# Brushed motor armature for an 18 V impact driver

**Who and why**
- Fitters and builders drive screws and bolts with our cordless impact driver. It needs a wound armature, for new tools and as a spare.
- Volume: 200,000 a year.

**Performance**
- No-load speed at 18 V: 22,000 to 29,000 rpm, in both directions.
- Stall torque: at least 0.5 N m. The switch limits current to 100 A and cuts a stall after 0.3 s.
- Duty: 0.1 N m for 30 s, then 30 s rest, in dusty air at up to 40 °C.
- The tool has no other blower, so the armature must cool itself.
- Balance: ISO 21940, G6.3 at top speed.
- Mass: at most 110 g.

**What it fits into** (mm from the gear end, along the axis)
- 1 to 14: planet gears. They need a sun with 8 teeth, module 0.7, 20 degrees, profile shift +0.5, 7.3 across the tips.
- 14 to 23: opening in the gear case, 9 across.
- 23 to 27 and 69.7 to 73.7: housing seats for bearings 12 across and 4 wide.
- 32 to 45: permanent magnets, two poles, laid out for a core 32 across.
- 45 to 54: air chamber 47 across, with outlets round it. Air enters at the rear.
- 57 to 68: two carbon brushes, on a track 15 across.

The armature goes into the housing gear end first.

**Maker**
- A motor-parts shop. Its cold header can't form gear teeth, and it can grind motor cores but not mill them.

# The design

**What the brief comes down to**

The armature must turn 100 A into at least 0.5 N m, stay under 29,000 rpm, and survive that speed. Positions below are in mm from the gear end.

**1. Ten slots and ten turns a coil**

Five slots would be simpler to wind. For the same conductors, though, each coil would have twice the turns and four times the inductance, which the brushes must switch. I take ten slots, ten coils and ten commutator bars.

Each coil spans three teeth. A four-tooth span would bring a straight end turn at R11 to 11 x cos 72° = 3.4 mm from the axis, right against the shaft's insulation. Three teeth leave it at 6.5 mm.

- Flux through a coil: three 3.3 mm teeth x 11.5 mm of core x 0.96 steel x 1.75 T = 0.19 mWb.
- Speed: (18 - 1.5 V at the brushes) / (200 conductors x 0.19 mWb) = 434 rev/s, or 26,000 rpm. Eight turns would give 32,600 rpm and twelve 21,700, both outside the limits.
- Torque at 100 A: 200 x 0.19 mWb x 100 / 2π = 0.6 N m. Every piece in the drive must carry this, not just the 0.5 asked for.

The wire is 0.6 mm enamelled copper, about 6.8 m in all. Two parallel halves give 0.10 ohm between the brushes. A stall makes about 1,000 W in 17 g of copper, so it heats by some 150 K/s. The 0.3 s cut-off keeps that near 50 K.

**2. A core that stays cool and keeps wire off steel**

At 29,000 rpm the field in the core reverses at 483 Hz. Solid steel would heat badly, so the core is 23 sheets of 0.5 mm M400-50A. Its length fits between the front end turns, which need the space behind the bearing, and the air chamber.

Epoxy powder, fused 0.3 mm thick, lines the slots and covers both ends. Separate paper liners would need ten insertions and still leave the ends bare. A phenolic collar keeps the front end turns off the shaft.

**3. Bearings, and a pinion that goes on last**

Bearings of 12 x 4 mm come with 4 or 6 mm bores. The 4 mm one, size 604, leaves room for larger balls. The shaft can afford it: its thinnest loaded section, a 3.70 mm relief, sees 16 x 600 / (π x 3.70³) = 60 MPa at stall, or about 120 with its notch; hardened 42CrMo4 endures some 280.

Teeth cut on the shaft would be 7.3 mm across and couldn't pass that bore from the front. From the rear, the 5.6 mm body blocks the bearing. So the pinion is separate and pressed on.

Its bore can't run under the teeth: their root circle is 4.55 mm, which would leave 0.33 mm of wall round a 3.9 mm bore. An 8 mm shank behind the teeth holds the bore instead, and passes the 9 mm opening.

The fit is 0.007 to 0.020 mm tight. At the loosest, with 0.001 mm lost to flattened roughness, it gives about 120 MPa over 5.9 mm of length. At a friction of 0.1 that carries 1.7 N m, nearly three times stall.

**4. A commutator that holds its bars at speed**

A bar weighs about 0.9 g and pulls outward with some 54 N at 29,000 rpm. Glue alone would have to hold that while hot. Each copper bar therefore has a dovetail buried in a moulded phenolic hub. The dovetail bears on 2 x 0.35 x 15 mm, about 5 MPa; phenolic crushes above 100.

The bars stand 0.4 mm apart. A steel bush inside the hub gives a reamed press fit, which moulded phenolic can't hold.

Two wires form the winding. Each runs unbroken through five coils and loops round a bar's tang between them; at two opposite bars the wires' ends lie side by side. Every tang is folded over and fused.

**5. Moving air without using shaft length**

A fan on the shaft would need its own length between coils and commutator, and would cut across the leads. I put it round the rear end turns, carried by the core. It is 42.5 mm across, with 16 straight blades, since curved ones would favour one direction.

Ten tabs enter the slot mouths. The epoxy coat is too uneven to centre them, so the last 3.2 mm of each steel mouth is masked and left bare. Crush ribs, 0.05 mm tight on each side, centre the fan and drive it; epoxy keeps it on. Its ring lies 0.1 mm inside the core's edge, so it can enter between the magnets.

The fan is PA6-GF30 and weighs about 2.4 g. At 29,000 rpm its rim alone sees 6 MPa of hoop tension; what the blades add, when hot, has to be worked out. The same shape in steel would weigh over 13 g and take the armature to about 110 g, the limit.

**6. Balancing by grinding**

G6.3 at 29,000 rpm allows 6.3 / 3,037 x 100 g = 0.2 g mm. Scatter in wire and resin exceeds that, and the bearings' inner rings can add 0.5 g mm. So each armature is corrected last, complete and running in its own bearings, which are covered against grinding dust. Grinding goes on until 0.15 g mm or less is left; the rest of the allowance is for the machine's error. Added putty would have to stay on at full speed.

V cuts in the teeth take steel off instead. They open at 130 degrees, so a wheel can grind them, and are at most 0.7 mm deep, in the middle of a tooth. Their place and size differ from rotor to rotor. The cuts shown remove about 0.9 g mm.

**How each piece is made**

- **Shaft:** 42CrMo4, headed, knurled under the core, hardened. Nose, journals and commutator seat are ground in one holding, so they run true together.
- **Sheets:** one progressive die, which also presses them into a block by half-sheared pegs. The rear sheet has plain holes, which parts one block from the next.
- **Pinion:** 16MnCr5, metal injection moulded, since the header forms no teeth. Only the teeth are carburised; shank and bore are ground.
- **Bars:** sawn from drawn copper profile, with the tang milled.
- **Hub:** phenolic, moulded between bars and bush.
- **Bush and collar:** sawn from steel and phenolic tube.
- **Fan:** injection moulded, in a two-part mould. Windows in its plate let the mould reach the ring below.
- **Bought:** shielded 604-2Z/C3 bearings, wire, coating powder and trickle resin.

**Order of assembly**

1. Press the stack on the knurl from the rear.
2. Mask the fan's seats, coat the core, cure it and pull the mask.
3. Press on the moulded commutator, tangs in line with the slots. Fit the collar.
4. Wind with two flyers, five coils each, and fuse the tangs.
5. Mask the seats again, trickle in resin and cure it. Skim the brush track to 15 mm, running on the journals.
6. Pass the fan over the commutator, and glue and press it on.
7. Press on the bearings, then the pinion.
8. Cover the bearings and balance the armature, running in them.

**Check against the brief**

- **No-load speed:** met by calculation, 26,000 rpm against 22,000 to 29,000, either way round with the brushes on neutral. It rests on 1.75 T in the teeth, to be confirmed with the magnets.
- **Stall torque:** 0.6 N m at 100 A by calculation, against 0.5. That leaves a sixth for what the coils' own field takes off the magnets', which isn't worked out yet. The knurl's grip in the core is to be tested.
- **Duty at 40 °C:** to be tested. 0.1 N m takes about 17 A and makes 30 W in the copper, 45 W near 150 °C; insulation is rated for 155 °C.
- **Dust:** to be tested. The bearings' shields are the only seals.
- **Self-cooling, both directions:** the straight blades work alike either way; airflow is to be tested.
- **Balance:** met by calculation, and to be tested on every complete armature as its last step. Grinding leaves 0.15 g mm at most, and 0.15 x 3,037 / 100 g = 4.6 mm/s, against 6.3. Balancing on the bare journals would miss this: inner rings of normal class may run out by 0.010 mm, which shifts 100 g by 0.005 mm and adds 0.5 g mm. In its own bearings, the armature is ground with that error included.
- **Mass:** met, about 100 g against 110.
- **Fits:** met. The teeth reach to 14.5, the core from 32.7 to 44.2, the blades from 45.7 to 52.3. The fan leaves 2.2 mm all round in its chamber, and the bars' track runs from 56.2 to 68.8.
- **200,000 a year:** not shown. Grinding time, and so the number of balancing machines, is to be worked out.

**Weak spots still open**

- Journals are 0.001 to 0.014 mm tight in the bearings. The upper end is more than I'd like, hence C3 clearance. But it widens the inner ring by 0.014 x 4 / 6 = 0.009 mm, and C3 can be as little as 0.008: the journals must be ground smaller.
- The pinion's shank is softer than its teeth, so that it stays tough. At the tightest fit its bore sees about 650 MPa of hoop tension and 400 of pressure, equivalent to some 900. Uncarburised 16MnCr5 yields at about 600, so the fit must be narrowed or the steel changed, and then tested.
- The bush yields in all but the loosest pairs and stretches the phenolic by up to 0.024 x 5.4 / 7 = 0.019 mm, or 0.26%. Phenolic breaks near 0.5%, sooner at the dovetails' corners. The bush needs a lighter fit, and hubs must be checked for cracks.
- The sheets' pegs need 0.02 mm of tightness from the die, to be proved on the first stacks.
- Fan and coils are only about 0.6 mm apart, so stray turns must be kept down.
- The fan's blades start 1.5 mm behind the core and stand 5 mm proud of it, so the balancing wheel must be small. One 8 mm across grinds to full depth up to 3 mm from the core's rear end; its wear is to be tested.

design.py (build123d, millimetres) builds the pieces and their assembly, and ends with product, the parts list, where each made piece names the folder of its shop programs. Its other words: bodies: what moves as one, the first standing still; joins: how the copies of a body hold; joints: a tree, each at 0 in the pose drawn; order: each copy with the way it comes from, and how far; show: about six seconds of the product at work; stands: false if it is held, hung or bolted down; mounted: what a wall, door or bench holds; set: formed after fitting; part_of: the larger machine; in_place: wound, tied or threaded where it sits; yearly: how many are made in a year; spec: the ratings, loads, sizes and flows of such a product; tolerances: datums, sizes and fits that matter, by piece.

FILE: design.py
"""Armature of an 18 V cordless impact driver. The pinion points down; the commutator is at the rear, on top."""
from functools import cache
from math import atan, cos, degrees, pi, radians, sin, tan

from build123d import *


# Ball bearings 604-2Z (ISO 15), with C3 clearance for the press fit; the tool's housing seats their outer rings
BEARING_BORE, BEARING_D, BEARING_W, BEARING_CHAMFER = 4, 12, 4, 0.2
SHIELD_D, SHIELD_SUNK = 10.2, 0.3
INNER_RING_D, SHIELD_GAP = 6, 0.05

# Pinion: the sun of the tool's planetary gear. Involutes of the ISO 53 rack, shifted so that the planets clear the roots; tips shortened
PINION_TEETH, MODULE, PRESSURE_ANGLE, SHIFT, BACKLASH, TIP_D = 8, 0.7, 20, 0.5, 0.05, 7.3
PINION_L, TEETH_L, SHANK_D, PINION_CHAMFER, PINION_PHASE = 23, 14.5, 8, 0.3, 6
TEETH_END_D, TEETH_LEAD = 4, 0.55  # a cone from inside the roots finds the way between the planets
PINION_BORE, PINION_BORE_L, PINION_FLOOR_R = 3.9, 7.5, 0.7

# Core
SLOTS, CORE_D, SHEET, SHEETS, MOUTH = 10, 32, 0.5, 23, 2.3
CORE_BORE, TOOTH, SLOT_FLOOR_R, SLOT_ROOF_R, SLOT_CORNER = 5.55, 3.3, 7.7, 15, 0.3
# Interlocks at the root of every other tooth: half-sheared pegs, which the die presses into the pits of the sheet before
LOCKS, LOCK_R, LOCK_D, LOCK_H, LOCK_TIGHT = 5, 6.5, 1.5, 0.25, 0.02
COAT, COAT_EDGE = 0.3, 0.2
COLLAR_D, COLLAR_L = 6.7, 4.9
COLLAR_BORE, COLLAR_GAP = 5.7, 0.5  # it stops short of the bearing, which seats on the shaft's shoulder

# Balancing. All sheets come from one die. The complete armature is spun in its own bearings on a balancing machine, which grinds V cuts
# into the teeth on the heavy side, near either end of the core, until 0.15 g mm or less is left (ISO 21940, G6.3, allows 0.2).
# Teeth and depth follow from each rotor's reading. The two cuts drawn answer 0.9 g mm of scatter in wire, resin and inner rings, which is not drawn
CUTS = [(7, 3, 2.2), (3, 2.4, 1.6), (3, 1.6, 0.8), (2, 0.8, 0)]  # from the front: sheets, and width of either cut; it runs out in steps
CUT_TEETH, CUT_ANGLE = (-90, -126), 130  # the shop mills no electrical steel, so the V is flat enough to be ground

# Commutator. The bars come oversize, and the brush track is skimmed on the wound rotor, to 0.01 of run-out on its journals
COMMUTATOR_D, BAR_L, BAR_GAP, TRACK_L = 15, 15, 0.4, 12.6
BAR_T, SKIM, DOVETAIL_H, DOVETAIL_NECK, DOVETAIL_FOOT = 1.1, 0.15, 1.2, 1.2, 1.9
TANG_W, TANG_T, TANG_L, TANG_TIP, SQUEEZE = 1.6, 0.7, 0.9, 1, 0.03
HUB_NOSE, HUB_LIP, HUB_CHAMFER = 1.8, 0.5, 0.3  # nose and lip close both ends of the dovetails
BUSH_D, BUSH_BORE = 7, 5.4  # a steel bush takes the press fit off the brittle hub
RESIN_D, RESIN_TOP_D, RESIN_H, RESIN_EDGE = 21, 18, 4.4, 0.6

# Fan: an outer plate and an inner eye ring on top, blades below them, and a ring that sits on the core, flush with it
FAN_D, FAN_H, FAN_DRAFT = 42.5, 7.8, 1
BLADES, BLADE_T, BLADE_CORNER, BLADE_PHASE = 16, 1.1, 2, 5
PLATE_T, EYE_R, EYE_H, RING_R, RING_H = 1, 13, 1.6, CORE_D / 2 - 0.1, 1.2
TAB_L = 3
RING_T, WINDOW_DRAFT = 1.3, 2  # ring and tabs stay 0.6 off the outer coils, which leaves room for enamel, resin and stray turns
GLUE_GAP, TAB_LEAD, TAB_LEAD_ANGLE, RIB_D, RIB_CRUSH = 0.1, 0.6, 20, 0.5, 0.05  # gap and crush are for each side of a tab
# The tabs' seats are the die-cut steel of the slot mouths. A silicone mask with ten fingers keeps powder, and later resin, off them
MASK_W, MASK_L = MOUTH + 0.2, TAB_L + 0.5

# Shaft: the journals are k5, and body and seat give the shoulders of 5.4 or more that the bearings ask for.
# The nose is r5 in the pinion's H6 bore, and the seat s5 in the bush's H7 bore.
SHAFT_D, SEAT_D, JOURNAL_D, NOSE_D, NOSE_L = 5.6, BUSH_BORE + 0.022, BEARING_BORE + 0.004, PINION_BORE + 0.018, 6.5
GROUND_BAND = [-0.003, 0.002]  # under and over the size of seat, journals and nose
SHAFT_CHAMFER, RELIEF_W, RELIEF_DEPTH, CENTRE_D, CENTRE_ANGLE = 0.3, 1, 0.15, 1.6, 60
CENTRE_DEPTH = CENTRE_D / 2 / tan(radians(CENTRE_ANGLE / 2))

# Stations along the axis
PITCH, STACK = 360 / SLOTS, SHEETS * SHEET
SHOULDER_Z = PINION_L + BEARING_W
COLLAR_Z = SHOULDER_Z + COLLAR_GAP
CORE_Z = COLLAR_Z + COLLAR_L + COAT
FAN_Z = CORE_Z + STACK + COAT
RESIN_Z, BAR_Z, REAR_BEARING_Z = 48.4, 53.8, 69.7
HUB_Z = BAR_Z - HUB_NOSE
SHAFT_Z, SHAFT_END_Z = PINION_L - NOSE_L, REAR_BEARING_Z + BEARING_W
BODY_FROM, SEAT_FROM, SEAT_TO, SHAFT_L = [z - SHAFT_Z for z in (SHOULDER_Z, HUB_Z, REAR_BEARING_Z, SHAFT_END_Z)]  # from the shaft's nose

# Two-pole lap winding: each coil goes round three teeth and ends on the next bar. Two flyers lay five coils each, opposite each other.
# It has 200 conductors, and 0.1 ohm between the brushes. With 1.75 T in the teeth a coil links 0.19 mWb:
# about 26,000 rpm at 18 V, and 0.6 N m at a stall current of 100 A.
WIRE, WIRE_PITCH = 0.6, 0.65
ROW = 5  # turns in each of a coil's two rows
# Corners of each coil's end turn, in winding order: angle from the coil's middle, radius, height off the core, bend radius, twist.
# They end 3.9 off the core, 1.5 short of the front bearing.
END_TURNS = [
    [(-52, 11.3, 0.9, 1.3, 172), (-12, 5, 0.9, 5.9, 20), (41, 9.1, 1.1, 5.4, -17), (51, 10.9, 1, 1.5, -9)],
    [(-53.5, 11, 2.7, 5.2, 155), (-22, 6.1, 2.8, 4.6, 17), (34, 8.7, 0.8, 3.4, 8), (51, 10.1, 1.2, 1.3, -11)],
    [(-52, 10, 2.8, 2.6, 153), (-18, 9.7, 3.1, 2.4, 7), (7, 5.7, 2, 5.3, -10), (52, 13.3, 1.2, 1.3, 22)],
    [(-52.5, 13.2, 0.9, 2.5, -147), (-35, 11.2, 2.9, 6.7, -23), (31, 6.9, 3.3, 7.7, -21), (52, 13.2, 0.6, 1.7, 26)],
    [(-51.5, 12.8, 2.3, 3.1, -166), (-33, 10.2, 3.1, 3.8, -23), (2, 14.1, 3, 8.6, 15), (52, 12.8, 2.2, 2.4, 22)],
]
FIRST_COIL_AT = -54
# Each coil's start and end: the height at which it leaves the slot, and its corners (angle, radius, height) on the way to the tang.
# A lead lies on the coils wound before it, and those wound later press it in toward the shaft
LEADS = [
    [[-0.7, (-43, 4.3, 2.3)], [0.3, (56, 5.3, 0.4), (53, 4.4, 1.9)]],
    [[-1.3, (-55, 7.2, 2.5)], [0.5, (36, 3.9, 1.6)]],
    [[3.4], [2, (41, 3.7, 1.9)]],
    [[1.3], [0.1, (56, 9.7, 3.1)]],
    [[1.9], [1.5]],
]
LEAD_BEND, LOOP_H, TAIL = 0.6, 2, 0.15

BASE = (Align.CENTER, Align.CENTER, Align.MIN)
BAR_R, HUB_R = COMMUTATOR_D / 2, COMMUTATOR_D / 2 - BAR_T
RAW_R, HUB_L = BAR_R + SKIM, HUB_NOSE + BAR_L + HUB_LIP
HOOK_R, TIP_R = RAW_R + WIRE / 2 - SQUEEZE, TIP_D / 2


def polar(r, angle, z=0):
    return Vector(r * cos(radians(angle)), r * sin(radians(angle)), z)


def make_shaft():
    """The commutator's seat is ground with the journals; it pilots the stack, which comes from the rear, up to the body's cone."""
    # A straight knurl under the core
    # Its crests stand 0.1 over size, but it is drawn plain
    nose, journal, body, seat, centre, c = NOSE_D / 2, JOURNAL_D / 2, SHAFT_D / 2, SEAT_D / 2, CENTRE_D / 2, SHAFT_CHAMFER
    with BuildPart() as shaft:
        with BuildSketch(Plane.XZ):
            Polygon((0, CENTRE_DEPTH), (centre, 0), (nose - c, 0), (nose, c), (nose, NOSE_L), (journal, NOSE_L + c), (journal, BODY_FROM),
                    (body, BODY_FROM), (body, SEAT_FROM - c), (seat, SEAT_FROM), (seat, SEAT_TO), (journal, SEAT_TO),
                    (journal, SHAFT_L - c), (journal - c, SHAFT_L), (centre, SHAFT_L), (0, SHAFT_L - CENTRE_DEPTH), align=None)
            with Locations(*[(journal - RELIEF_DEPTH, z) for z in (BODY_FROM - RELIEF_W, SEAT_TO)]):
                RectangleRounded(body, RELIEF_W, RELIEF_DEPTH, align=Align.MIN, mode=Mode.SUBTRACT)
        revolve(axis=Axis.Z)
    return shaft.part


def pinion_teeth():
    """Cross-section of the teeth: involutes from the base circle, radial below it."""
    pitch_r, alpha = MODULE * PINION_TEETH / 2, radians(PRESSURE_ANGLE)
    base_r, root_r = pitch_r * cos(alpha), pitch_r - MODULE * (1.25 - SHIFT)
    half = (MODULE * (pi / 2 + 2 * SHIFT * tan(alpha)) - BACKLASH) / (2 * pitch_r) + tan(alpha) - alpha
    rolls = [((TIP_R / base_r) ** 2 - 1) ** 0.5 * (k / 5) ** 0.7 for k in range(6)]
    flank = [(base_r * (1 + t * t) ** 0.5, degrees(half - t + atan(t))) for t in rolls]
    with BuildSketch() as tooth:
        with BuildLine():
            left, right = [Spline(*[polar(r, side * a) for r, a in flank]) for side in (1, -1)]
            ThreePointArc(left @ 1, (TIP_R, 0), right @ 1)
            Polyline(left @ 0, (0, 0), right @ 0)
        make_face()
    with BuildSketch() as teeth:
        Circle(root_r)
        with PolarLocations(0, PINION_TEETH):
            add(tooth.sketch)
        fillet([v for v in teeth.vertices() if abs(Vector(v).length - root_r) < 0.01], 0.3 * MODULE)
    return teeth.sketch


def make_pinion():
    teeth = pinion_teeth()
    with BuildPart() as pinion:
        with Locations((0, 0, TEETH_L)):
            Cylinder(SHANK_D / 2, PINION_L - TEETH_L, align=BASE)
        chamfer(pinion.edges().filter_by(GeomType.CIRCLE), PINION_CHAMFER)
        extrude(teeth, TEETH_L, dir=(0, 0, 1))
        with BuildSketch(Plane.XZ):
            Polygon((TEETH_END_D / 2, 0), (TIP_D - TEETH_END_D / 2, 0), (TIP_D - TEETH_END_D / 2, 2 * TEETH_LEAD), align=None)
        revolve(axis=Axis.Z, mode=Mode.SUBTRACT)
        with Locations((0, 0, PINION_L)):
            CounterSinkHole(PINION_BORE / 2, PINION_BORE / 2 + PINION_CHAMFER, PINION_BORE_L, 90)
        floor = pinion.faces().filter_by(Axis.Z).sort_by(Axis.Z)[-2]
        fillet(floor.edges(), PINION_FLOOR_R)
    return pinion.part


def slot(coat=0):
    """One slot along +x, between two parallel-sided teeth, less its lining."""
    apex = (TOOTH / 2 + coat) / sin(radians(PITCH / 2))
    with BuildSketch() as opening:
        Polygon((apex, 0), *[Vector(apex, 0) + polar(CORE_D, side * PITCH / 2) for side in (-1, 1)], align=None)
        Circle(SLOT_ROOF_R - coat, mode=Mode.INTERSECT)
        Circle(SLOT_FLOOR_R + coat, mode=Mode.SUBTRACT)
        fillet(opening.vertices(), SLOT_CORNER + COAT - coat)
        with Locations((SLOT_ROOF_R, 0)):
            Rectangle(CORE_D - 2 * SLOT_ROOF_R + 2 * SHEET, MOUTH - 2 * coat)
        fillet([v for v in opening.vertices() if SLOT_ROOF_R - 1 < v.X < SLOT_ROOF_R and abs(v.Y) < MOUTH / 2 + 0.01], SLOT_CORNER + coat)
    return opening.sketch


def cut_depth(width):
    return width / 2 / tan(radians(CUT_ANGLE / 2))


def balancing_cuts(widths):
    """Corners of each V in one sheet."""
    tips = [(polar(CORE_D / 2 - cut_depth(width), angle), angle) for width, angle in zip(widths, CUT_TEETH) if width]
    return [[tip, *[tip + polar(TOOTH, angle + side * CUT_ANGLE / 2) for side in (-1, 1)]] for tip, angle in tips]


def lock_places():
    return [polar(LOCK_R, PITCH / 2 + k * 360 / LOCKS) for k in range(LOCKS)]


def flat_sheet(*cuts):
    opening = slot()
    with BuildPart() as sheet:
        with BuildSketch():
            Circle(CORE_D / 2)
            Circle(CORE_BORE / 2, mode=Mode.SUBTRACT)
            with PolarLocations(0, SLOTS):
                add(opening, mode=Mode.SUBTRACT)
            for corners in balancing_cuts(cuts):
                Polygon(*corners, align=None, mode=Mode.SUBTRACT)
        extrude(amount=SHEET)
    return sheet.part


def make_lamination(*cuts):
    """Pits in its front face, and pegs on its rear face."""
    sheet = flat_sheet(*cuts)
    with BuildPart() as lamination:
        add(sheet)
        with Locations(*lock_places()):
            Cylinder(LOCK_D / 2, LOCK_H, align=BASE, mode=Mode.SUBTRACT)
            with Locations((0, 0, SHEET)):
                Cylinder((LOCK_D + LOCK_TIGHT) / 2, LOCK_H, align=BASE)
    return lamination.part


def make_end_lamination():
    """The rear sheet has holes in place of pits and pegs: that parts one stack from the next in the die, and no peg stands up into the coat."""
    sheet = flat_sheet()
    with BuildPart() as lamination:
        add(sheet)
        with Locations(*lock_places()):
            Hole(LOCK_D / 2)
    return lamination.part


def make_insulation():
    """Lines the slots, covers both ends of the stack, and sleeves the shaft up to the commutator. The balancing cuts run out through it.
    The rear end of each mouth is masked, and stays bare for the fan's tab."""
    # The powder also fills the open interlocks in both ends; it is drawn flat across them
    room, core = slot(COAT), flat_sheet().faces().sort_by(Axis.Z)[0]
    with BuildPart() as insulation:
        with BuildSketch(Plane.XY.offset(-COAT)) as outline:
            Circle(CORE_D / 2)
            with PolarLocations(0, SLOTS):
                add(room, mode=Mode.SUBTRACT)
            fillet([v for v in outline.vertices() if Vector(v).length > CORE_D / 2 - 0.01], COAT)
        extrude(amount=STACK + 2 * COAT)
        fillet(insulation.faces().filter_by(Axis.Z).edges(), COAT_EDGE)
        Cylinder(SHAFT_D / 2 + COAT, HUB_Z - SHAFT_CHAMFER - CORE_Z, align=BASE)
        Hole(SHAFT_D / 2)
        extrude(core, STACK, dir=(0, 0, 1), mode=Mode.SUBTRACT)
        with BuildSketch():
            for corners in balancing_cuts(CUTS[0][1:]):
                Polygon(*corners, align=None)
        extrude(amount=-COAT, mode=Mode.SUBTRACT)
        with BuildSketch(Plane.XY.offset(STACK + COAT)):
            with PolarLocations(SLOT_ROOF_R, SLOTS):
                Rectangle(CORE_D - 2 * SLOT_ROOF_R, MASK_W)
        extrude(amount=-MASK_L, mode=Mode.SUBTRACT)
    return insulation.part


def make_collar():
    """Keeps the front end turns off the shaft."""
    with BuildPart() as collar:
        Cylinder(COLLAR_D / 2, COLLAR_L, align=BASE)
        Hole(COLLAR_BORE / 2)
    return collar.part


def end_turn(coil, lane, row):
    """Corners (x, y, height, bend radius) of one wire of a bundle, from slot to slot."""
    path = [polar(r, angle, height) for angle, r, height, _, _ in END_TURNS[coil]]
    ways = [Vector(0, 0, 1), *[(b - a).normalized() for a, b in zip(path, path[1:])], Vector(0, 0, -1)]
    across, corners = Vector(1, 0, 0), []
    for point, before, after, (*_, radius, twist) in zip(path, ways, ways[1:], END_TURNS[coil]):
        across = across * cos(radians(twist)) + before.cross(across) * sin(radians(twist))
        offset = (across * (lane - (ROW - 1) / 2) + before.cross(across) * (row - 0.5)) * WIRE_PITCH
        mitre, inward = (before + after).normalized(), before.cross(after).cross(before).normalized()
        corners.append((*(point + offset - before * offset.dot(mitre) / before.dot(mitre)), radius - offset.dot(inward)))
        across -= mitre * 2 * across.dot(mitre)
    return corners


def lead(coil, side):
    """Corners of the start (-1) or end (1) of a coil, from its slot to the crook of its tang."""
    height, *corners = LEADS[coil][side > 0]
    x, y, *_ = end_turn(coil, ROW, side > 0)[-(side > 0)]
    loop = [Vector(HOOK_R, side * (TANG_W / 2 + LEAD_BEND), BAR_Z - FAN_Z - drop).rotate(Axis.Z, side * PITCH / 2) for drop in (LOOP_H, 0)]
    path = [Vector(x, y, height), *[polar(r, angle, h) for angle, r, h in corners], *loop]
    return [(p.X, p.Y, STACK + COAT + p.Z, LEAD_BEND) for p in path]


def coil_path(coil):
    """Corners and bend radii from tang to tang: out along the first row, and back along the second."""
    places = [(lane, 0) for lane in reversed(range(ROW))] + [(lane, 1) for lane in range(ROW)]
    turns = [end_turn(coil, *place) for place in places]
    path = lead(coil, -1)[::-1]
    for k, turn in enumerate(turns):
        path += [(x, y, -COAT - h, r) for x, y, h, r in turn]
        if k < len(turns) - 1:
            # The wire steps over to the next turn's place within the slots, and at the rear only from one row to the other
            rear = turns[k + (k >= ROW - 1)][:2] + turns[k + (k >= ROW)][2:]
            path += [(x, y, STACK + COAT + h, r) for x, y, h, r in rear[::-1]]
    return [(Vector(x, y, z).rotate(Axis.Z, coil * PITCH), r) for x, y, z, r in path + lead(coil, 1)]


@cache
def make_winding():
    """One flyer's unbroken wire: five coils, and a loop round the tang between each two.
    Both its ends pass right through a tang, side by side with the other flyer's."""
    corners, radii = map(list, zip(*[corner for coil in range(len(END_TURNS)) for corner in coil_path(coil)]))
    through = polar(LEAD_BEND + TANG_W + TAIL, 90 - PITCH / 2)
    corners[-1] += (0, 0, WIRE_PITCH)
    corners = [corners[0] + through, *corners, corners[-1] + through]
    with BuildPart() as winding:
        with BuildLine() as line:
            at = corners[0]
            for a, b, c, radius in zip(corners, corners[1:], corners[2:], radii):
                before, after = (b - a).normalized(), (c - b).normalized()
                reach = radius * tan(radians(before.get_angle(after) / 2))
                Line(at, b - before * reach)
                TangentArc(b - before * reach, at := b + after * reach, tangent=before)
            Line(at, corners[-1])
        with BuildSketch(Plane(corners[0], z_dir=through)):
            Circle(WIRE / 2)
        sweep(path=line.wire())
    return winding.part


def winding_places(z):
    return [Pos(0, 0, z) * Rot(0, 0, FIRST_COIL_AT + half) for half in (0, 180)]


def dovetail():
    half = [(BAR_R, DOVETAIL_NECK / 2), (HUB_R - SKIM, DOVETAIL_NECK / 2), (HUB_R - DOVETAIL_H, DOVETAIL_FOOT / 2)]
    return [*half, *[(x, -y) for x, y in reversed(half)]]


def bar_section():
    """Of the drawn copper profile: a sector, with a dovetail on its back."""
    apex = Vector(BAR_GAP / 2 / sin(radians(PITCH / 2)), 0)
    with BuildSketch() as section:
        Polygon(apex, *[apex + polar(COMMUTATOR_D, side * PITCH / 2) for side in (-1, 1)], align=None)
        Circle(RAW_R, mode=Mode.INTERSECT)
        Circle(HUB_R, mode=Mode.SUBTRACT)
        Polygon(*dovetail(), align=None)
    return section.sketch


def bar_body():
    """Skimmed, and without its tang."""
    section = bar_section()
    with BuildPart() as body:
        extrude(section, BAR_L, dir=(0, 0, 1))
        with BuildSketch(Plane.XZ):
            with Locations((BAR_R, BAR_L - TRACK_L)):
                Rectangle(BAR_T, BAR_L, align=Align.MIN)
        revolve(axis=Axis.Z, mode=Mode.SUBTRACT)
    return body.part


def make_bar():
    """Its tang is folded back until it squeezes the wire and its tip lies on the bar, so that the fusing current passes through it."""
    body, crook = bar_body(), WIRE / 2 - SQUEEZE
    with BuildPart() as bar:
        add(body)
        with BuildSketch(Plane.XZ.shift_origin((HOOK_R, 0, 0))):
            Circle(crook + TANG_T)
            Circle(crook, mode=Mode.SUBTRACT)
            Rectangle(COMMUTATOR_D, BAR_L, align=(Align.CENTER, Align.MIN), mode=Mode.SUBTRACT)
            Polygon((crook, 0), (crook + TANG_T, 0), (crook + TANG_T, TANG_L + crook), (crook, TANG_L + TANG_TIP),
                    (-crook - SKIM, TANG_L + TANG_TIP), (-crook - SKIM, TANG_L + 2 * crook + SKIM), (crook, TANG_L), align=None)
        extrude(amount=TANG_W / 2, both=True)
    return bar.part


def make_bush():
    with BuildPart() as bush:
        Cylinder(BUSH_D / 2, HUB_L, align=BASE)
        with Locations(Rot(180, 0, 0)):
            CounterSinkHole(BUSH_BORE / 2, BUSH_BORE / 2 + HUB_CHAMFER, HUB_L, 90)
    return bush.part


def make_hub():
    bore, c, top = BUSH_D / 2, HUB_CHAMFER, BAR_L + HUB_LIP
    with BuildPart() as hub:
        with BuildSketch(Plane.XZ):
            Polygon((bore, -HUB_NOSE), (HUB_R - 2 * c, -HUB_NOSE), (HUB_R - c, 0), (HUB_R, 0), (HUB_R, BAR_L), (HUB_R - c, top), (bore, top), align=None)
        revolve(axis=Axis.Z)
        with BuildSketch():
            with PolarLocations(0, SLOTS):
                Polygon(*dovetail(), align=None)
        extrude(amount=BAR_L, mode=Mode.SUBTRACT)
    return hub.part


def make_resin():
    """Epoxy that beds the leads from the rear end turns up to the tangs."""
    # As much again is trickled through the hot, turning winding, and bonds it into one block; that is not drawn
    inside = [Pos(0, 0, BAR_Z - RESIN_Z) * make_hub(), Pos(0, 0, HUB_Z - RESIN_Z) * Cylinder(BUSH_D / 2, HUB_L, align=BASE),
              *[place * make_winding() for place in winding_places(CORE_Z - RESIN_Z)]]
    with BuildPart() as resin:
        Cone(RESIN_D / 2, RESIN_TOP_D / 2, RESIN_H, align=BASE)
        fillet(resin.edges().filter_by(GeomType.CIRCLE), RESIN_EDGE)
        Hole(SHAFT_D / 2 + COAT)
        add(inside, mode=Mode.SUBTRACT)
    return resin.part

def fan_window():
    """Section of the openings between plate and eye ring."""
    # The mould reaches the top of the mounting ring through them
    lean = (FAN_H - RING_H) * tan(radians(WINDOW_DRAFT))
    return [(RING_R - RING_T, RING_H), (RING_R, RING_H), (RING_R + lean, FAN_H), (RING_R - RING_T - lean, FAN_H)]


def taper(width, length, draft):
    """One side of a tab or rib, from its root down to the end of its lead-in."""
    waist = width / 2 - (length - TAB_LEAD) * tan(radians(draft))
    return [(0, 0), (width / 2, 0), (waist, TAB_LEAD - length), (waist - TAB_LEAD * tan(radians(TAB_LEAD_ANGLE)), -length), (0, -length)]

def fan_tab():
    """A tapered key in a slot's mouth, with room for glue on both flanks."""
    with BuildPart() as tab:
        with BuildSketch(Plane.XZ.shift_origin((RING_R - RING_T / 2, 0, 0))):
            Polygon(*taper(RING_T, TAB_L, FAN_DRAFT), align=None)
            mirror(about=Plane.YZ)
        revolve(axis=Axis.Z)
        with BuildSketch(Plane.YZ):
            Polygon(*taper(MOUTH - 2 * GLUE_GAP, TAB_L, FAN_DRAFT), align=None)
            mirror(about=Plane.YZ)
        extrude(amount=CORE_D, dir=(1, 0, 0), mode=Mode.INTERSECT)
    return tab.part


def crush_ribs():
    """One on each flank of a tab, behind its lead-in. They bear on the mouth's bare steel; ten such pairs centre the fan and drive it."""
    with BuildPart() as rib:
        with BuildSketch(Plane.XZ):
            Polygon(*taper(RIB_D, TAB_L - TAB_LEAD, 0), align=None)
        revolve(axis=Axis.Z)
    return [Pos((SLOT_ROOF_R + CORE_D / 2) / 2, side * (MOUTH / 2 + RIB_CRUSH - RIB_D / 2)) * rib.part for side in (-1, 1)]


def make_fan():
    """Straight blades, since the motor runs both ways; their inner edges clear the end turns."""
    window, tab, ribs, rim, slope = fan_window(), fan_tab(), crush_ribs(), FAN_D / 2, tan(radians(FAN_DRAFT))
    blade_top = Pos(rim, 0, FAN_H) * Rectangle(rim, BLADE_T)
    with BuildPart() as blade:
        with BuildSketch(Plane.XZ) as side:
            Polygon(window[0], (rim - FAN_H * slope, RING_H), (rim, FAN_H), (EYE_R, FAN_H),
                    (EYE_R + FAN_H * slope, FAN_H - EYE_H), (RING_R - RING_T, FAN_H - 2 * EYE_H), align=None)
            fillet(side.vertices().sort_by(Axis.X)[-2], BLADE_CORNER)
        revolve(axis=Axis.Z)
        extrude(blade_top, -FAN_H, taper=FAN_DRAFT, mode=Mode.INTERSECT)
    with BuildPart() as post:  # under the openings, a blade's draft runs the other way
        with BuildSketch(Plane.XZ):
            Polygon(*window, align=None)
        revolve(axis=Axis.Z)
        extrude(blade_top, -FAN_H, taper=-FAN_DRAFT, mode=Mode.INTERSECT)
    with BuildPart() as fan:
        with BuildSketch(Plane.XZ):
            Polygon((EYE_R, FAN_H - EYE_H), (rim, FAN_H - PLATE_T), (rim, FAN_H), (EYE_R, FAN_H), align=None)
            Polygon(*window, align=None, mode=Mode.SUBTRACT)
            with Locations((RING_R - RING_T, 0)):
                Rectangle(RING_T, RING_H, align=Align.MIN)
        revolve(axis=Axis.Z)
        with PolarLocations(0, BLADES, BLADE_PHASE):
            add([blade.part, post.part])
        with PolarLocations(0, SLOTS):
            add([tab, *ribs])
        with Locations((0, 0, -TAB_L)):
            Cone(RING_R - RING_T + (TAB_L + RING_H) * slope, RING_R - RING_T, TAB_L + RING_H, align=BASE, mode=Mode.SUBTRACT)
    return fan.part


def make_inner_ring():
    with BuildPart() as ring:
        Cylinder(INNER_RING_D / 2, BEARING_W, align=BASE)
        Hole(BEARING_BORE / 2)
        chamfer(ring.edges().filter_by(GeomType.CIRCLE), BEARING_CHAMFER)
    return ring.part


def make_outer_ring():
    """With its two shields."""
    with BuildPart() as ring:
        Cylinder(BEARING_D / 2, BEARING_W, align=BASE)
        chamfer(ring.edges().filter_by(GeomType.CIRCLE), BEARING_CHAMFER)
        Hole(INNER_RING_D / 2 + SHIELD_GAP)
        with Locations((0, 0, 0), (0, 0, BEARING_W)):
            Cylinder(SHIELD_D / 2, 2 * SHIELD_SUNK, mode=Mode.SUBTRACT)
    return ring.part


def sheet_places(step):
    """Where the sheets of one step of the balancing cuts lie; the plain sheets follow the last step, up to the end sheet."""
    first = [sum(count for count, *_ in CUTS[:k]) for k in range(len(CUTS) + 1)] + [SHEETS - 1]
    return [Pos(0, 0, CORE_Z + k * SHEET) for k in range(first[step], first[step + 1])]


if __name__ == "__main__":
    sheets = [make_lamination(*widths) for _, *widths in CUTS] + [make_lamination()]
    bar, inner_ring, outer_ring = make_bar(), make_inner_ring(), make_outer_ring()
    assembly = Compound(children=[
        Pos(0, 0, SHAFT_Z) * make_shaft(),  # Shaft-1
        Rot(0, 0, PINION_PHASE) * make_pinion(),  # Pinion-1
        *[place * sheets[0] for place in sheet_places(0)],  # Cut lamination A
        *[place * sheets[1] for place in sheet_places(1)],  # Cut lamination B
        *[place * sheets[2] for place in sheet_places(2)],  # Cut lamination C
        *[place * sheets[3] for place in sheet_places(3)],  # Cut lamination D
        *[place * sheets[4] for place in sheet_places(4)],  # Lamination
        Pos(0, 0, CORE_Z + STACK - SHEET) * make_end_lamination(),  # End lamination-1
        Pos(0, 0, CORE_Z) * make_insulation(),  # Core insulation-1
        Pos(0, 0, COLLAR_Z) * make_collar(),  # Collar-1
        *[place * make_winding() for place in winding_places(CORE_Z)],  # Winding
        *[Pos(0, 0, BAR_Z) * Rot(0, 0, k * PITCH) * bar for k in range(SLOTS)],  # Commutator bar
        Pos(0, 0, BAR_Z) * make_hub(),  # Commutator hub-1
        Pos(0, 0, HUB_Z) * make_bush(),  # Commutator bush-1
        Pos(0, 0, RESIN_Z) * make_resin(),  # Resin-1
        Pos(0, 0, FAN_Z) * make_fan(),  # Fan-1
        *[Pos(0, 0, z) * inner_ring for z in (PINION_L, REAR_BEARING_Z)],  # Bearing inner ring
        *[Pos(0, 0, z) * outer_ring for z in (PINION_L, REAR_BEARING_Z)],  # Bearing outer ring
    ])

SHEET_COPIES = [f"Cut lamination {step}-{k + 1}" for step, (count, *_) in zip("ABCD", CUTS) for k in range(count)]
SHEET_COPIES += [f"Lamination-{k + 1}" for k in range(SHEETS - 1 - len(SHEET_COPIES))] + ["End lamination-1"]
BAR_COPIES = [f"Commutator bar-{k + 1}" for k in range(SLOTS)]
WINDINGS, FIRST_BAR = ["Winding-1", "Winding-2"], round((FIRST_COIL_AT - PITCH / 2) / PITCH)
INNER_RINGS, OUTER_RINGS = [[f"Bearing {ring} ring-{k}" for k in (1, 2)] for ring in ("inner", "outer")]
BEARING = {"bought": "ball bearing 604-2Z/C3, 4 x 12 x 4", "material": "bearing steel 100Cr6", "finish": "polished steel"}
CORE_SHEET = {"material": "electrical steel M400-50A", "finish": "#7d7866 paint"}
FRONT, REAR = [0, 0, -1], [0, 0, 1]

product = {
    "name": "Armature for an 18 V cordless impact driver",
    "yearly": 200000,
    "part_of": "cordless impact driver",
    "stands": False,
    "mounted": OUTER_RINGS,
    "pieces": {
        "Shaft": {"folder": "shaft", "material": "alloy steel 42CrMo4", "finish": "steel"},
        # The header can't form teeth, so the steel is injection moulded instead of cold extruded
        "Pinion": {"folder": "pinion", "material": "case-hardening steel 16MnCr5", "finish": "steel", "inside": "blackened steel"},
        "Lamination": {"folder": "lamination", **CORE_SHEET},
        "End lamination": {"folder": "end_lamination", **CORE_SHEET},
        **{f"Cut lamination {step}": {"folder": f"cut_lamination_{step.lower()}", **CORE_SHEET} for step in "ABCD"},
        "Core insulation": {"bought": "epoxy resin powder for slot coating, class F (155 C)", "material": "epoxy", "finish": "#24382c plastic"},
        "Collar": {"folder": "collar", "material": "phenolic laminate", "finish": "#45301f plastic"},
        "Winding": {"bought": f"enamelled copper wire {WIRE} mm, IEC 60317-13", "material": "copper", "finish": "#86301f paint"},
        "Commutator bar": {"folder": "commutator_bar", "material": "copper", "finish": "copper", "set": True},
        "Commutator hub": {"folder": "commutator_hub", "material": "bakelite", "finish": "#2a1a12 plastic"},
        "Commutator bush": {"folder": "commutator_bush", "material": "mild steel S235", "finish": "steel"},
        "Resin": {"bought": "epoxy trickle resin, class F (155 C)", "material": "epoxy", "finish": "#8f7a3a plastic", "grams": 2.5},
        "Fan": {"folder": "fan", "material": "PA6-GF30", "finish": "black plastic"},
        "Bearing inner ring": BEARING,
        "Bearing outer ring": BEARING,
    },
    "bodies": {
        "outer rings": OUTER_RINGS,
        "rotor": ["Shaft-1", "Pinion-1", "Core insulation-1", "Collar-1", "Commutator hub-1", "Commutator bush-1", "Resin-1", "Fan-1",
                  *SHEET_COPIES, *WINDINGS, *BAR_COPIES, *INNER_RINGS],
    },
    "joins": [
        *[[copy, "Shaft-1", "press"] for copy in ("Pinion-1", "Commutator bush-1", *INNER_RINGS, *SHEET_COPIES)],
        *[[sheet, behind, "press"] for sheet, behind in zip(SHEET_COPIES, SHEET_COPIES[1:])],  # the interlocks
        *[["Core insulation-1", sheet, "glue"] for sheet in SHEET_COPIES],
        *[["Commutator hub-1", copy, "overmould"] for copy in ("Commutator bush-1", *BAR_COPIES)],
        # The trickled resin bonds the coils into their slots
        *[[winding, "Core insulation-1", "glue"] for winding in WINDINGS],
        # Resistance fusing: the electrode closes each tang, burns off the enamel under it, and welds wire, tang and bar together
        *[[winding, BAR_COPIES[(FIRST_BAR + half * len(END_TURNS) + k) % SLOTS], "weld"]
          for half, winding in enumerate(WINDINGS) for k in range(len(END_TURNS) + 1)],
        ["Collar-1", "Shaft-1", "glue"],
        *[["Resin-1", copy, "glue"] for copy in ("Commutator hub-1", *WINDINGS)],
        ["Fan-1", "Core insulation-1", "glue"],  # epoxy, under the ring
        *[["Fan-1", sheet, "glue"] for sheet in SHEET_COPIES[-3:]],  # and in the gaps beside the tabs, round their crush ribs
    ],
    "joints": [{"name": "spin", "type": "hinge", "on": "outer rings", "moves": "rotor", "at": [0, 0, CORE_Z], "axis": REAR}],
    "order": [
        {"put": ["Shaft-1"]},
        # The die's last station presses each sheet onto the one before, end sheet first, so the stack leaves it as one block
        {"group": "stack", "steps": [{"put": SHEET_COPIES[-1:]}, *[{"put": [sheet], "from": FRONT, "travel": 5} for sheet in SHEET_COPIES[-2::-1]]]},
        {"put": ["@stack"], "from": REAR, "travel": 45},
        {"put": ["Core insulation-1"], "in_place": "poured"},  # as a powder, which melts and cures; the tabs' seats are masked
        # The hub is not slid in, but moulded between bars and bush
        {"group": "commutator", "steps": [{"put": [*BAR_COPIES, "Commutator bush-1"]}, {"put": ["Commutator hub-1"], "from": REAR, "travel": 20}]},
        {"put": ["@commutator"], "from": REAR, "travel": 30},
        {"put": ["Collar-1"], "from": FRONT, "travel": 20},
        *[{"put": [winding], "in_place": "wound"} for winding in WINDINGS],  # both flyers run at once; then the tangs are fused
        # The mask goes on again, over the tabs' seats and the face that the fan's ring sits on
        {"put": ["Resin-1"], "in_place": "poured"},  # once it has cured, the brush track is skimmed
        {"put": ["Fan-1"], "from": REAR, "travel": 40},
        {"put": [INNER_RINGS[0], OUTER_RINGS[0]], "from": FRONT, "travel": 15},
        {"put": [INNER_RINGS[1], OUTER_RINGS[1]], "from": REAR, "travel": 10},
        {"put": ["Pinion-1"], "from": FRONT, "travel": 12},
        # Last, with its bearings covered, the armature is measured, ground into balance, and measured again
    ],
    "show": [{"move": {"spin": 720}, "seconds": 4, "steady": True}, {"move": {"spin": 360}, "seconds": 2}],
    "tolerances": {"Shaft": {"features": [
        {"at": [NOSE_D / 2, 0, NOSE_L / 2], "size": GROUND_BAND},
        {"at": [SEAT_D / 2, 0, SEAT_FROM + HUB_L / 2], "size": GROUND_BAND},
        *[{"at": [JOURNAL_D / 2, 0, z + BEARING_W / 2], "size": GROUND_BAND} for z in (NOSE_L, SEAT_TO)],
        {"at": [SHAFT_D / 2, 0, BODY_FROM + COLLAR_L / 2], "size": "h10"},  # the body stays as headed
    ]}},
    "spec": {"volts": 18, "size": [FAN_D, FAN_D, SHAFT_END_Z], "grams": 100, "loads": [{"joint": "spin", "newton_metres": 0.6}]},
}
